Subject: Detachable radiator for our oil-filled transformers

Hello,

We build oil-filled transformers and need a detachable radiator that cools the oil in still air, with no pump or fan. It hangs outdoors on two shut-off valves on the tank. We expect to fit 3,000 a year.

With the mean oil temperature 50 K above the air, it must shed at least 10 kW. Oil reaches 105 °C. Working pressure is 100 kPa, with no lasting set, and the radiator must stay tight for 20 minutes at 150 kPa.

The valves are DN 80 with the EN 50216-6 seat: 150 mm square, four M16 studs through 18 mm holes on a 160 mm circle. Their centres are 1,750 mm apart, one above the other. Please hold that distance within 1 mm and both mating faces in one plane within 0.5 mm.

The radiator may reach 1,150 mm out from the valve faces and be 600 mm wide. Nothing may stand more than 150 mm above the upper valve's centre or 90 mm below the lower one. Keep cooling surface out of the first 110 mm from the valves, where our fitters turn the nuts.

Our hoist limits the dry mass to 420 kg. From a single hook, the radiator must hang within 1° of plumb, so that both flanges meet the studs together. Crews also want a second lifting point near the free end, for tilting it on and off its timbers. Each point must carry the filled radiator with a factor of 2 against yield. Our shackles have 20 mm pins.

We fill and drain on site through G 1/2 ports. No more than 1 litre of air may stay after filling, or of oil after draining. The tank hums at 100 Hz and sites are windy, so nothing may flutter or rattle.

Regards,
Transformer engineering

## Design

**Ten kilowatts from still air**

The air side governs. A tall vertical face in free convection gives about 1.31 × 50^(1/3) = 4.8 W/m²K. The outside of the bank, some 5 m², also radiates about 7 W/m²K, or 1.7 kW. The remaining 8.3 kW needs about 35 m² of face.

Round tubes could supply it. A 38 mm tube 1.66 m long has 0.2 m², so the job needs about 175 tubes and 350 oil-tight joints, and most tubes would have to be bent to reach a header of DN 80 pipe. Flat hollow panels have nearly 2 m² each, so about twenty do the job with 40 header joints and a seam round each panel. I choose panels between two horizontal headers.

**Width, pitch and number of panels**

Each panel has seven oil channels at 74 mm pitch and is 520 mm wide. An eighth channel makes 594 mm, and the bracing outside the edges adds 13 mm, which breaks the 600 mm limit.

A panel is 11.4 mm thick over its channels. At 45 mm pitch that leaves 33.6 mm of air. The warm layers on two facing panels, each about 20 mm thick at the top, already meet on the way up. At 35 mm pitch, with 23.6 mm of air, they would meet much lower and slow most of the face. A 55 mm pitch would take 20 panels to 1,205 mm from the valves, past the limit.

Twenty panels have 38 m² of outer surface: 38 × 4.8 × 50 = 9.1 kW, plus 1.7 kW radiated, about 11 kW. Eighteen would fall just under 10 kW. Twenty-two would weigh about 423 kg, past the hoist's limit.

**Two thin sheets against 100 kPa**

Each panel is two identical pressed shells of DC01 steel, face to face. Six grooves bring the sheets together between the channels. Each groove has about 12 mm of flat floor for a row of 5.5 mm spot welds at 25 mm pitch. A seam weld closes the rim.

Between spot rows the free span is 68.5 mm. Treated as a flat clamped strip 1.2 mm thick, it sees 0.1 × 68.5² / (2 × 1.2²) = 163 MPa. The sloped flanks stiffen it, and I estimate a peak near 140 MPa. The two 2 mm flutes per channel run lengthwise and don't help across this span. In 1.0 mm sheet the strip figure rises to 235 MPa. In 1.5 mm sheet the shells gain 90 kg and the radiator passes 420 kg. So the sheet is 1.2 mm.

**Headers that are duct and beam**

The headers are 88.9 × 5 mm pipe in S355, which suits DN 80. They lie in round saddles in the panel ends and are welded round each mouth. Each mouth is flared to 19 mm inside, over an opening 16 mm along the pipe and 60 mm across it. The 20 openings total about 18,000 mm², over three times the bore's 4,890 mm², so the pipe and not the openings sets the header's flow area.

The filled radiator weighs 385 + 107 × 0.88 = 479 kg. I design for 4,800 N, half on each header, acting 428 mm beyond the first opening: 1,030 N m. The pipe's section modulus there is 12,400 mm³, which gives 83 MPa. An opening round half the pipe would leave about 4,100 mm³ and 250 MPa, a factor of only 1.4 against S355's yield before any stress peak. That settles a short, narrow, round-ended opening.

Pipe of 3.6 mm in S235 would save 5 kg. But with the filled radiator on the far lug, stress peaks at the openings' ends could leave it a factor of only about 1.2 against yield, where the brief asks for 2.

**Letting the air out and the oil out**

The panel ends slope 8° toward the headers, so air climbs to the upper one and oil runs to the lower one. Square ends would hold air and oil in the corners. The grooves stop short of the ends, leaving a cross passage that feeds all seven channels.

The vent sits on the crown of the top header, in the neck before the first panel. The drain is under the bottom header near the free end, away from the tank. Both sockets stand outside the pipe, so nothing projects into the crown to trap air. Each G 1/2 plug lands steel on steel and squeezes a bought 22 × 3 mm FKM O-ring by 23%, which suits oil at 105 °C. A cross-drilled bore in the plug lets air out after a turn or so, with the thread still engaged.

**Tying the panel edges**

Five 10 mm rods on each side tie the edges together. Welding them straight to the rim would put arc heat on the oil seam. Instead, each shell turns up a lip 10 mm high behind every rod. The weld runs along the lip, and 5.4 mm of flat rim remains for the seam. The rods lie 3.5 mm deep in the edge, so the width is 533 mm.

**Meeting the valves**

The flanges are 18 mm S235 plate to the standard pattern. A step 90 mm in diameter takes the pipe with 1.1 mm of play, so the welding jig, not the pipe, sets the 1,750 mm. The first panel's centre is 135 mm from the gasket face, and its flared mouth comes to 124 mm.

**One hook, and a second**

The flanges and necks draw the centre of mass about 8.5 mm from the middle of the bank toward the valves. One lug stands over the middle. With the hook about 960 mm above the centre of mass, the lean is about 0.5°. The second lug stands between the 16th and 17th panels. Both are 10 mm plate, with eyes of 30 and 35 mm that take the 20 mm shackle pins.

**Making 3,000 a year**

That is 120,000 shells, which justifies press tools. One symmetric shell serves both sides. The headers are stock pipe cut to length; a 16 mm round punch makes each opening in nine strokes and leaves cusps of about 0.6 mm. End covers are blanked, lugs laser cut and rods sawn. Flanges are laser cut, then machined. Sockets and plugs are turned from bar.

Panels are welded and leak tested first. They then go onto the bottom header, and the top header is laid in their upper saddles. End covers, sockets, flanges, lugs and rods follow. The whole is leak tested, blasted and flow coated to about 120 µm, since a spray gun reaches poorly into 33.6 mm gaps. Gasket faces, plug seats and threads are masked. The inside is then flushed with oil, and O-rings and plugs go in last.

**Check against the brief**

- Heat, 10 kW at 50 K: not shown. About 11 kW is calculated as if each face stood alone at oil temperature, a thin margin, since the warm layers meet. That loss must be worked out, then tested in a heat run; if need be, a 50 mm pitch still fits the reach. On the same sum, 14 kW needs about 60 K.
- 100 kPa without set: to be tested. The estimated 140 MPa equals DC01's lowest yield, though the steel usually reaches about 190 MPa. So the sheet needs a higher guaranteed yield, or the grooves must be closer.
- Tight at 150 kPa: to be tested. At 1.5 × 140 = 210 MPa, a slight set beside the grooves is likely.
- Reach 1,150 mm: met, 1,015 mm. Width 600 mm: met, 533 mm.
- Height: met, 128 of 150 mm above the upper centre and 75 of 90 mm below the lower one.
- Clear 110 mm at the valves: met, 124 mm.
- Dry mass 420 kg: met, 385 kg bare, and about 416 kg with paint and sheet 0.08 mm over size.
- Valve pattern: met, 150 mm square with four 18 mm holes on a 160 mm circle. Centres within 1 mm and common plane within 0.5 mm: to be measured after welding.
- Lean under 1°: met, about 0.5°.
- Lifting factor 2: met by estimate, and to be tested. The worst case is the far lug, with 16 panels on its valve side: 3,840 N × 0.36 m, shared equally by two headers that the panels tie together, gives a nominal 56 MPa. Stress peaks at the openings' ends, about 2.7 times that, leave a factor of 355 / (2.7 × 56) = 2.3. The radiator also hangs some 16° off plumb there, which bends the far lug to about 60 MPa. Tilting it up from flat pulls half the weight across that lug: 2,400 N × 61 mm / 1,500 mm³ = 98 MPa, a factor of 2.4. The centre lug stays under a nominal 25 MPa.
- Air and oil left behind: about 0.4 litre of each by estimate, in the corners beside the headers. To be tested.
- Flutter and rattle: to be tested; the rods leave free edges of up to 650 mm. The filled panels' natural frequencies must first be worked out, and rods added if any lies near 100 Hz.

One weak spot lies outside the brief. At the very end of the first opening, stress may concentrate to about 2.7 times nominal, which makes 2.7 × 83 = 224 MPa under the filled weight if the panels gave no help. S355 bears that without yielding; 3.6 mm pipe in S235 would see 294 MPa and yield locally. Road shocks would add to that, so the radiator should travel drained, and the first one should go on a shaker. Hum and wind load this spot for years, so its fatigue must be worked out before release.

design.py (build123d, millimetres) builds the pieces and their assembly, and ends with product, the parts list, where each made piece names the folder of its shop programs. Its other words: bodies: what moves as one, the first standing still; joins: how the copies of a body hold; joints: a tree, each at 0 in the pose drawn; stops: copies that meet at the end of a range; order: each copy with the way it comes from, and how far; show: about six seconds of the product at work; stands: false if it is held, hung or bolted down; mounted: what a wall, door or bench holds; comes_out: pulls right out; part_of: the larger machine; yearly: how many are made in a year; spec: the ratings, loads, sizes and flows of such a product; tools: tool points with their payload; fills: oil, gas, sand, potting or vacuum in a vessel, not drawn.

FILE: design.py
"""Detachable panel radiator for an oil-filled transformer: 20 pressed panels welded to two flanged headers."""
from math import radians, tan

from build123d import *


# Bank: the headers run along x, and the first panel lies at x = 0
CENTRES = 1750
PANELS = 20
PITCH = 45
BANK = (PANELS - 1) * PITCH

# Half shell
WIDTH = 520
SIDE = 1686  # length of the long edges
SLOPE = 8  # the ends lead air and oil toward the headers
CORNER = 3
SHEET = 1.2
RIM = 12  # land for the seam weld, which runs inside the rods' lips
RIM_EDGE = 0.3  # coined along the trim line
PILLOW_CORNER = 18
DEPTH = 4.5  # half an oil channel
FLANK = 30  # every pressed wall, from the plane of the sheet
BEND = 3  # radii of rim, grooves and flutes, at the middle of the sheet; the mouth's flare has none
CHANNELS = 7
CHANNEL_PITCH = 74
GROOVE_FLOOR = 14  # land for one row of spot welds, 5.5 across at 25 pitch
FLUTE_FLOOR = 4
FLUTE_DEPTH = 2
FLUTE_PITCH = 20
CROSS_PASSAGE = 45  # grooves and flutes stop so far from the panel's end
MOUTH_ROOM = 80  # and the middle ones so far from the header's axis
COLLAR_D = 100  # the mouth is flared round the header
COLLAR_RISE = 5
WELD_GAP = 0.1  # under the rods and at a saddle's root, which sets the centres
SADDLE_GAP = 0.4  # at a saddle's horns, for the scatter of trim and tube

# Headers and flanges
PIPE_D = 88.9
PIPE_WALL = 5  # in S355, for a factor of 2 at the openings' ends when the far lug lifts the filled bank
PIPE_R = PIPE_D / 2
PIPE_BORE = PIPE_D - 2 * PIPE_WALL
NECK = 135  # first panel to gasket face
OVERRUN = 25  # past the last panel
SLOT_W = 16  # one oil opening under each mouth, round-ended as the pipe carries the bank in bending
SLOT_TURNS = range(-32, 33, 8)
FLANGE = 150  # radiator flange DN 80 to EN 50216-6 and DIN 42559: four 18 on 160
FLANGE_T = 18
FLANGE_CORNER = 8
BOLT_CIRCLE = 160
BOLT_HOLE = 18
STEP_D = 90  # takes raw tube, with play for the jig to set the centres
STEP_DEPTH = 8
EDGE = 0.5  # broken edges
COVER_D = PIPE_BORE - 0.4  # the bore centres it
COVER_T = 3
COVER_SINK = 5  # land for its fillet inside the pipe's end
PIPE_FRONT = NECK - FLANGE_T + STEP_DEPTH
PIPE_BACK = -BANK - OVERRUN

# Vent and drain: G 1/2 to ISO 228
VENT_X = 50
DRAIN_X = -BANK + PITCH / 2
THREAD_D = 20.955
THREAD_PITCH = 1.814
PORT_D = 19.1  # the thread's core, through socket and pipe: a pin aligns them for welding
SOCKET_D = 36
SOCKET_H = 23
SOCKET_SINK = 0.5  # the thread starts under the recess
THREAD_DEPTH = 19  # from the seat
RING_BORE = 22
RING_CORD = 3
RECESS_D = RING_BORE + 2 * RING_CORD
RECESS_DEPTH = 2.3  # sets the O-ring's squeeze, as the plug's head lands on steel, at 50 N m
PLUG_AF = 36
PLUG_HEAD = 7
PLUG_CROWN = 1.5  # the hexagon's corners are turned off
PLUG_L = 16
LEAD_IN = 1.3  # to under the thread's root
LEAD_L = 0.7  # about the thread's flank angle
RELIEF_D = 18
RELIEF_W = 3
BLEED_BORE = 5  # air leaves by bore and cross hole once the head lifts
BLEED_HOLE = 2

# Bracing rods and lugs
ROD_D = 10
ROD_SEAT = 3.5  # each rod lies so deep in the rim
LIP_H = 10  # there the rim is turned up round it, so that its welds have length and keep off the oil seam
LIP_BEND = 0.8  # inside radius
ROD_L = BANK + 2 * LIP_H
ROD_INNER = 660  # from mid-height
ROD_OUTER = 834
LUG_X = -15.5 * PITCH
LUG_W = 90
LUG_T = 10
LUG_TOP = 128  # heights from the header's axis
LUG_FOOT = 26
LUG_CORNER = 3
EYE_Z = 88
EYE_D = 35
CENTRE_LUG_X = -BANK / 2
CENTRE_LUG_TOP = 102
CENTRE_LUG_CORNER = 40
CENTRE_EYE_Z = 70
CENTRE_EYE_D = 30

BOTTOM_Z = FLANGE / 2
MIDDLE_Z = BOTTOM_Z + CENTRES / 2
TOP_Z = BOTTOM_Z + CENTRES
PANEL_XS = [-i * PITCH for i in range(PANELS)]
CHANNEL_YS = [(i - (CHANNELS - 1) / 2) * CHANNEL_PITCH for i in range(CHANNELS)]
GROOVE_YS = [y + CHANNEL_PITCH / 2 for y in CHANNEL_YS[:-1]]
FLUTE_YS = [y + s * FLUTE_PITCH / 2 for y in CHANNEL_YS for s in (-1, 1)]
ROD_PLACES = [(s * ((WIDTH + ROD_D) / 2 - ROD_SEAT), z) for s in (-1, 1) for z in (-ROD_OUTER, -ROD_INNER, 0, ROD_INNER, ROD_OUTER)]
SEAT = PIPE_R + SOCKET_H
ON_BASE = (Align.CENTER, Align.CENTER, Align.MIN)


def panel_end(y):
    """From mid-height to the sloping end of a panel, y off its centre line."""
    return SIDE / 2 + (WIDTH / 2 - abs(y)) * tan(radians(SLOPE))


def panel_outline(inset, corner):
    with BuildSketch() as outline:
        end = [(panel_end(y), y) for y in (-WIDTH / 2, 0, WIDTH / 2)]
        Polygon(*end, *[(-x, -y) for x, y in end], align=None)
        if inset:
            offset(amount=-inset, kind=Kind.INTERSECTION)
        fillet(outline.vertices(), corner)
    return outline.sketch


def pressed_form(skin, margin=0, base=1):
    """All that lies under one face of the half shell: its oil side at skin 0, its air side at skin SHEET."""
    run = 1 / tan(radians(FLANK))
    grow = skin * tan(radians(FLANK / 2))
    crest_r, root_r = BEND - SHEET / 2 + skin, BEND + SHEET / 2 - skin
    floor, crest = Plane.XY.offset(skin), Plane.XY.offset(skin + DEPTH)
    pillow = floor * panel_outline(RIM - grow, PILLOW_CORNER + grow)
    mouth = DEPTH + COLLAR_RISE
    with BuildPart() as over_rim:
        extrude(floor * panel_outline(-COLLAR_D, CORNER), amount=mouth + 1)
        extrude(pillow, amount=mouth + 2, taper=90 - FLANK, mode=Mode.SUBTRACT)
    with BuildPart() as collars:
        with Locations(floor), GridLocations(CENTRES, 0, 2, 1):
            Cone(COLLAR_D / 2 + grow + mouth * run, COLLAR_D / 2 + grow, mouth, align=ON_BASE)
        add(over_rim.part, mode=Mode.SUBTRACT)
    with BuildPart() as form:
        extrude(floor * panel_outline(-margin, CORNER), amount=-skin - base)
        extrude(pillow, amount=DEPTH, taper=90 - FLANK)
        for ys, land, depth in ((GROOVE_YS, GROOVE_FLOOR, DEPTH), (FLUTE_YS, FLUTE_FLOOR, FLUTE_DEPTH)):
            with BuildSketch(crest):
                for y in ys:
                    reach = CENTRES / 2 - MOUTH_ROOM if abs(y) < PIPE_R else panel_end(y) - CROSS_PASSAGE
                    with Locations((0, y)):
                        SlotOverall(2 * (reach - grow), land + 2 * (depth * run - grow))
            extrude(amount=-depth, taper=90 - FLANK, mode=Mode.SUBTRACT)
        for height, radius in ((DEPTH, crest_r), (DEPTH - FLUTE_DEPTH, root_r), (0, root_r)):
            level = form.edges().filter_by_position(Axis.Z, skin + height - 0.01, skin + height + 0.01)
            outer = form.faces().filter_by(lambda f: f.center().Z < skin - 0.1).edges()
            fillet([edge for edge in level if edge not in outer], radius)
        add(collars.part)
        if not margin:
            lands = form.faces().filter_by_position(Axis.Z, skin - 0.01, skin + 0.01)
            chamfer(lands.wires().sort_by(SortBy.LENGTH)[-1].edges(), RIM_EDGE)
    return form.part


def lip_pins(skin, height):
    """The forms round which the ten lips are turned up: their rod's side at skin 0, their back at skin SHEET."""
    r, foot = ROD_D / 2 + WELD_GAP + skin, LIP_BEND + SHEET - skin
    with BuildPart() as pin:
        with BuildSketch(Plane.XZ):
            Polygon((0, -SHEET), (r + foot, -SHEET), (r + foot, 0), (r, foot), (r, height - skin), (0, height - skin), align=None)
            with Locations((r + foot, foot)):
                Circle(foot, mode=Mode.SUBTRACT)
        revolve(axis=Axis.Z)
    return [Location((z, y, skin)) * pin.part for y, z in ROD_PLACES]


def make_half_shell():
    """Length along x; rim and groove floors meet the twin shell on z = 0."""
    air_side, backs = pressed_form(SHEET), lip_pins(SHEET, LIP_H)
    oil_side, seats = pressed_form(0, margin=ROD_D, base=2), lip_pins(0, LIP_H)
    scrap = panel_outline(-2 * ROD_D, CORNER) - panel_outline(0, CORNER)
    with BuildPart() as shell:
        add(backs)
        extrude(scrap, amount=LIP_H, mode=Mode.SUBTRACT)
        add(air_side)
        add(oil_side, mode=Mode.SUBTRACT)
        add(seats, mode=Mode.SUBTRACT)
        with GridLocations(CENTRES + 2 * (SADDLE_GAP - WELD_GAP), 0, 2, 1):  # saddles
            Hole(PIPE_R + SADDLE_GAP)
    return shell.part


def header(port_x):
    """A pipe along x, with its oil openings toward +z and its port toward -z."""
    with BuildPart() as opening:
        with Locations([Plane.XY.rotated((turn, 0, 0)).offset(PIPE_R) for turn in SLOT_TURNS]):
            Cylinder(SLOT_W / 2, 4 * PIPE_WALL, rotation=(0, 0, 90))
    with BuildPart() as pipe:
        with BuildSketch(Plane.YZ.offset(PIPE_BACK)):
            Circle(PIPE_R)
            Circle(PIPE_BORE / 2, mode=Mode.SUBTRACT)
        extrude(amount=PIPE_FRONT - PIPE_BACK)
        chamfer(pipe.edges().filter_by(GeomType.CIRCLE).group_by(SortBy.RADIUS)[-1], EDGE)
        with BuildSketch(), Locations((port_x, 0)):
            Circle(PORT_D / 2)
        extrude(amount=-PIPE_D, mode=Mode.SUBTRACT)
        with Locations([(x, 0) for x in PANEL_XS]):
            add(opening.part, mode=Mode.SUBTRACT)
    return pipe.part


def make_top_header():
    return header(VENT_X)


def make_bottom_header():
    return header(DRAIN_X)


def make_flange():
    """The gasket face is on top."""
    with BuildPart() as flange:
        with BuildSketch():
            RectangleRounded(FLANGE, FLANGE, FLANGE_CORNER)
            Circle(PIPE_BORE / 2, mode=Mode.SUBTRACT)
            with PolarLocations(BOLT_CIRCLE / 2, 4, start_angle=45):
                Circle(BOLT_HOLE / 2, mode=Mode.SUBTRACT)
        extrude(amount=FLANGE_T)
        chamfer(flange.edges().group_by(Axis.Z)[-1], EDGE)
        chamfer(flange.faces().sort_by(Axis.Z)[0].outer_wire().edges(), EDGE)
        Cylinder(STEP_D / 2, STEP_DEPTH, align=ON_BASE, mode=Mode.SUBTRACT)
    return flange.part


def make_end_cover():
    with BuildPart() as cover:
        Cylinder(COVER_D / 2, COVER_T, align=ON_BASE)
    return cover.part


def make_socket():
    """The saddle lies on the pipe, whose crown runs along x on z = 0."""
    with BuildPart() as socket:
        Cylinder(SOCKET_D / 2, 2 * SOCKET_H)
        chamfer(socket.edges().group_by(Axis.Z)[-1], EDGE)
        with Locations((0, 0, -PIPE_R)):
            Cylinder(PIPE_R, PIPE_D, rotation=(0, 90, 0), mode=Mode.SUBTRACT)
        with Locations((0, 0, SOCKET_H)):
            CounterBoreHole(PORT_D / 2, RECESS_D / 2, RECESS_DEPTH)
        with Locations((0, 0, SOCKET_H - RECESS_DEPTH)):
            CounterSinkHole(THREAD_D / 2, THREAD_D / 2 + SOCKET_SINK, THREAD_DEPTH - RECESS_DEPTH, counter_sink_angle=90)
    return socket.part


def make_plug():
    """The head's sealing face lies on z = 0."""
    r, flat = THREAD_D / 2, PLUG_AF / 2
    with BuildPart() as plug:
        with BuildSketch(Plane.XZ):
            Polygon((0, -PLUG_L), (r - LEAD_IN, -PLUG_L), (r, LEAD_L - PLUG_L), (r, -RELIEF_W), (RELIEF_D / 2, -RELIEF_W),
                    (RELIEF_D / 2, 0), (flat + 2 * PLUG_CROWN, 0), (flat + 2 * PLUG_CROWN, PLUG_HEAD - PLUG_CROWN),
                    (flat, PLUG_HEAD), (0, PLUG_HEAD), align=None)
        revolve(axis=Axis.Z)
        with BuildSketch():
            RegularPolygon(flat, 6, major_radius=False)
        extrude(amount=PLUG_L, both=True, mode=Mode.INTERSECT)
        with Locations((0, 0, -PLUG_L)):
            Cylinder(BLEED_BORE / 2, PLUG_L, align=ON_BASE, mode=Mode.SUBTRACT)
        with Locations((0, 0, -RELIEF_W / 2)):
            Cylinder(BLEED_HOLE / 2, THREAD_D, rotation=(90, 0, 0), mode=Mode.SUBTRACT)
    return plug.part


def make_o_ring():
    with BuildPart() as ring:
        Torus((RING_BORE + RING_CORD) / 2, RING_CORD / 2)
    return ring.part


def make_bracing_rod():
    with BuildPart() as rod:
        Cylinder(ROD_D / 2, ROD_L, rotation=(0, 90, 0))
    return rod.part


def lug(top, corner, eye_z, eye_d):
    """The origin is on the header's axis."""
    with BuildPart() as plate:
        with BuildSketch() as outline:
            with Locations((0, (LUG_FOOT + top) / 2)):
                Rectangle(LUG_W, top - LUG_FOOT)
            fillet(outline.vertices().group_by(Axis.Y)[0], LUG_CORNER)
            fillet(outline.vertices().group_by(Axis.Y)[-1], corner)
            Circle(PIPE_R, mode=Mode.SUBTRACT)
            with Locations((0, eye_z)):
                Circle(eye_d / 2, mode=Mode.SUBTRACT)
        extrude(amount=LUG_T / 2, both=True)
    return plate.part


def make_lifting_lug():
    return lug(LUG_TOP, LUG_CORNER, EYE_Z, EYE_D)


def make_centre_lug():
    return lug(CENTRE_LUG_TOP, CENTRE_LUG_CORNER, CENTRE_EYE_Z, CENTRE_EYE_D)


def facing(way, x, z):
    """Stands a piece at (x, 0, z) with its own z along +x or -x, and its own x upward."""
    return Plane((x, 0, z), x_dir=(0, 0, 1), z_dir=(way, 0, 0)).location


if __name__ == "__main__":
    shell, flange, cover, rod = make_half_shell(), make_flange(), make_end_cover(), make_bracing_rod()
    socket, ring, plug = make_socket(), make_o_ring(), make_plug()
    ports = [Location((VENT_X, 0, TOP_Z)), Location((DRAIN_X, 0, BOTTOM_Z), (180, 0, 0))]
    assembly = Compound(children=[
        Location((0, 0, BOTTOM_Z)) * make_bottom_header(),  # Bottom header-1
        Location((0, 0, TOP_Z), (180, 0, 0)) * make_top_header(),  # Top header-1
        *[facing(way, x, MIDDLE_Z) * shell for x in PANEL_XS for way in (1, -1)],  # Half shell
        *[facing(1, NECK - FLANGE_T, z) * flange for z in (TOP_Z, BOTTOM_Z)],  # Flange
        *[facing(1, PIPE_BACK + COVER_SINK, z) * cover for z in (TOP_Z, BOTTOM_Z)],  # End cover
        *[Location((-BANK / 2, y, MIDDLE_Z + z)) * rod for y, z in ROD_PLACES],  # Bracing rod
        Plane.YZ.location * Location((0, TOP_Z, LUG_X)) * make_lifting_lug(),  # Lifting lug-1
        Plane.YZ.location * Location((0, TOP_Z, CENTRE_LUG_X)) * make_centre_lug(),  # Centre lug-1
        *[port * Location((0, 0, PIPE_R)) * socket for port in ports],  # Socket
        *[port * Location((0, 0, SEAT - RECESS_DEPTH / 2)) * ring for port in ports],  # O-ring
        *[port * Location((0, 0, SEAT)) * plug for port in ports],  # Plug
    ])

PAINT = "#64808f paint"
STEEL = "mild steel S235"
PIPE_STEEL = "steel S355"
COIL = "steel DC01"
HEADERS = ["Top header-1", "Bottom header-1"]
SHELLS = [f"Half shell-{i + 1}" for i in range(2 * PANELS)]
PAIRS = list(zip(SHELLS[::2], SHELLS[1::2]))
RODS = [f"Bracing rod-{i + 1}" for i in range(len(ROD_PLACES))]
LUGS = ["Lifting lug-1", "Centre lug-1"]
PLUG_BLEED = 2 * 360
PLUG_OUT = 11 * 360  # clear of the socket

product = {
    "name": "Transformer panel radiator",
    "yearly": 3000,
    "part_of": "oil-filled transformer",
    "stands": False,
    "mounted": ["Flange-1", "Flange-2"],  # on the tank's valves, whose gaskets seal it and whose M16 studs carry and earth it
    "pieces": {
        "Half shell": {"folder": "half_shell", "material": COIL, "finish": PAINT},
        "Top header": {"folder": "top_header", "material": PIPE_STEEL, "finish": PAINT},
        "Bottom header": {"folder": "bottom_header", "material": PIPE_STEEL, "finish": PAINT},
        "Flange": {"folder": "flange", "material": STEEL, "finish": PAINT},
        "End cover": {"folder": "end_cover", "material": COIL, "finish": PAINT},
        "Bracing rod": {"folder": "bracing_rod", "material": STEEL, "finish": PAINT},
        "Lifting lug": {"folder": "lifting_lug", "material": STEEL, "finish": PAINT},
        "Centre lug": {"folder": "centre_lug", "material": STEEL, "finish": PAINT},
        "Socket": {"folder": "socket", "material": STEEL, "finish": PAINT,
                   "threads": [{"male": False, "d": THREAD_D, "pitch": THREAD_PITCH, "from": [0, 0, SOCKET_H - RECESS_DEPTH - SOCKET_SINK],
                                "to": [0, 0, SOCKET_H - THREAD_DEPTH]}]},
        "Plug": {"folder": "plug", "material": "free-cutting steel 11SMnPb30", "finish": PAINT,
                 "threads": [{"male": True, "d": THREAD_D, "pitch": THREAD_PITCH, "from": [0, 0, -RELIEF_W], "to": [0, 0, -PLUG_L]}]},
        "O-ring": {"bought": f"ORING {RING_BORE}x{RING_CORD}", "material": "rubber FKM", "finish": "black rubber"},  # for oil at 105 C
    },
    "bodies": {"radiator": [], "vent plug": ["Plug-1"], "drain plug": ["Plug-2"]},
    "joins": [  # beads and spots are not drawn
        *[[front, back, "weld"] for front, back in PAIRS],  # seam weld round the rim, a row of spots in each groove
        *[[half, pipe, "weld"] for half in SHELLS for pipe in HEADERS],  # MIG round each mouth
        *[[f"{part}-{i + 1}", pipe, "weld"] for part in ("Flange", "End cover", "Socket") for i, pipe in enumerate(HEADERS)],  # MIG fillets
        *[[half, brace, "weld"] for half in SHELLS for brace in RODS],  # a short MIG weld along each lip
        *[[plate, "Top header-1", "weld"] for plate in LUGS],  # MIG fillet on both sides
    ],
    "joints": [
        {"name": "vent", "type": "screw", "on": "radiator", "moves": "vent plug", "at": [VENT_X, 0, TOP_Z + SEAT], "axis": [0, 0, 1],
         "pitch": THREAD_PITCH, "range": [0, PLUG_OUT], "comes_out": True},
        {"name": "drain", "type": "screw", "on": "radiator", "moves": "drain plug", "at": [DRAIN_X, 0, BOTTOM_Z - SEAT], "axis": [0, 0, -1],
         "pitch": THREAD_PITCH, "range": [0, PLUG_OUT], "comes_out": True},
    ],
    "stops": [{"joint": "vent", "at": 0, "between": ["Plug-1", "Socket-1"]},
              {"joint": "drain", "at": 0, "between": ["Plug-2", "Socket-2"]}],
    "order": [
        *[{"group": f"panel {i + 1}", "steps": [{"put": [back]}, {"put": [front], "from": [1, 0, 0], "travel": 30}]}
          for i, (front, back) in enumerate(PAIRS)],
        {"put": ["Bottom header-1"]},
        *[{"put": [f"@panel {i + 1}"], "from": [0, 0, 1], "travel": 100} for i in range(PANELS)],
        {"put": ["Top header-1"], "from": [0, 0, 1], "travel": 100},
        {"put": ["End cover-1", "End cover-2"], "from": [-1, 0, 0], "travel": 40},
        {"put": ["Socket-1"], "from": [0, 0, 1], "travel": 40},
        {"put": ["Socket-2"], "from": [0, 0, -1], "travel": 40},
        {"put": ["Flange-1", "Flange-2"], "from": [1, 0, 0], "travel": 40},
        {"put": LUGS, "from": [0, 0, 1], "travel": 60},
        {"put": RODS[:5], "from": [0, -1, 0], "travel": 40},
        {"put": RODS[5:], "from": [0, 1, 0], "travel": 40},
        {"put": ["O-ring-1"], "from": [0, 0, 1], "travel": 80},
        {"put": ["Plug-1"], "from": [0, 0, 1], "travel": 100},
        {"put": ["O-ring-2"], "from": [0, 0, -1], "travel": 40},
        {"put": ["Plug-2"], "from": [0, 0, -1], "travel": 40},
    ],
    "show": [{"move": {"vent": PLUG_BLEED}, "seconds": 1.5}, {"move": {"drain": 6 * 360}, "seconds": 1.5},
             {"move": {"drain": 0}, "seconds": 1.5}, {"move": {"vent": 0}, "seconds": 1.5}],
    "fills": [{"in": "Bottom header-1", "of": "mineral oil", "litres": 107}],  # in both headers and all panels
    "spec": {
        "cooling": "ONAN",
        # free convection and radiation alone give 11 kW at 50 K, and 14 kW at 60 K
        "watts_lost": 14000,
        "size": [NECK - PIPE_BACK, WIDTH + 2 * (ROD_D - ROD_SEAT), TOP_Z + LUG_TOP],
        "grams": 385000,  # dry
        "mates": [["Flange-1", "radiator"], ["Flange-2", "radiator"], ["Socket-1", "G1/2"], ["Socket-2", "G1/2"]],
        "swap": {"pull": [-1, 0, 0], "grip": "Centre lug-1", "release": "flange nuts", "live": False, "tools": True},
        "flows": [{"of": "mineral oil", "bar": 1, "in": [NECK - 3, 0, TOP_Z], "out": [NECK - 3, 0, BOTTOM_Z]},
                  {"of": "air", "bar": 1, "in": [VENT_X, 0, TOP_Z + PIPE_R], "out": [VENT_X, PLUG_AF / 2 + 1, TOP_Z + SEAT],
                   "open": {"vent": PLUG_BLEED}, "shut": {"vent": 0}},
                  {"of": "mineral oil", "bar": 1, "in": [DRAIN_X, 0, BOTTOM_Z - PIPE_R], "out": [DRAIN_X, PLUG_AF / 2 + 1, BOTTOM_Z - SEAT],
                   "open": {"drain": PLUG_OUT}, "shut": {"drain": 0}}],
        "loads": [{"in": "Half shell-1", "bar": 1}, {"in": "Top header-1", "bar": 1},
                  # Each of the two like headers carries half the filled bank to its flange
                  {"on": "Top header-1", "newtons": 2400, "way": [0, 0, -1], "at": [-BANK / 2, 0, TOP_Z - PIPE_R]},
                  {"on": "Lifting lug-1", "newtons": 4800, "way": [0, 0, 1], "at": [LUG_X, 0, TOP_Z + EYE_Z + EYE_D / 2]},
                  {"on": "Centre lug-1", "newtons": 4800, "way": [0, 0, 1], "at": [CENTRE_LUG_X, 0, TOP_Z + CENTRE_EYE_Z + CENTRE_EYE_D / 2]}],
    },
}
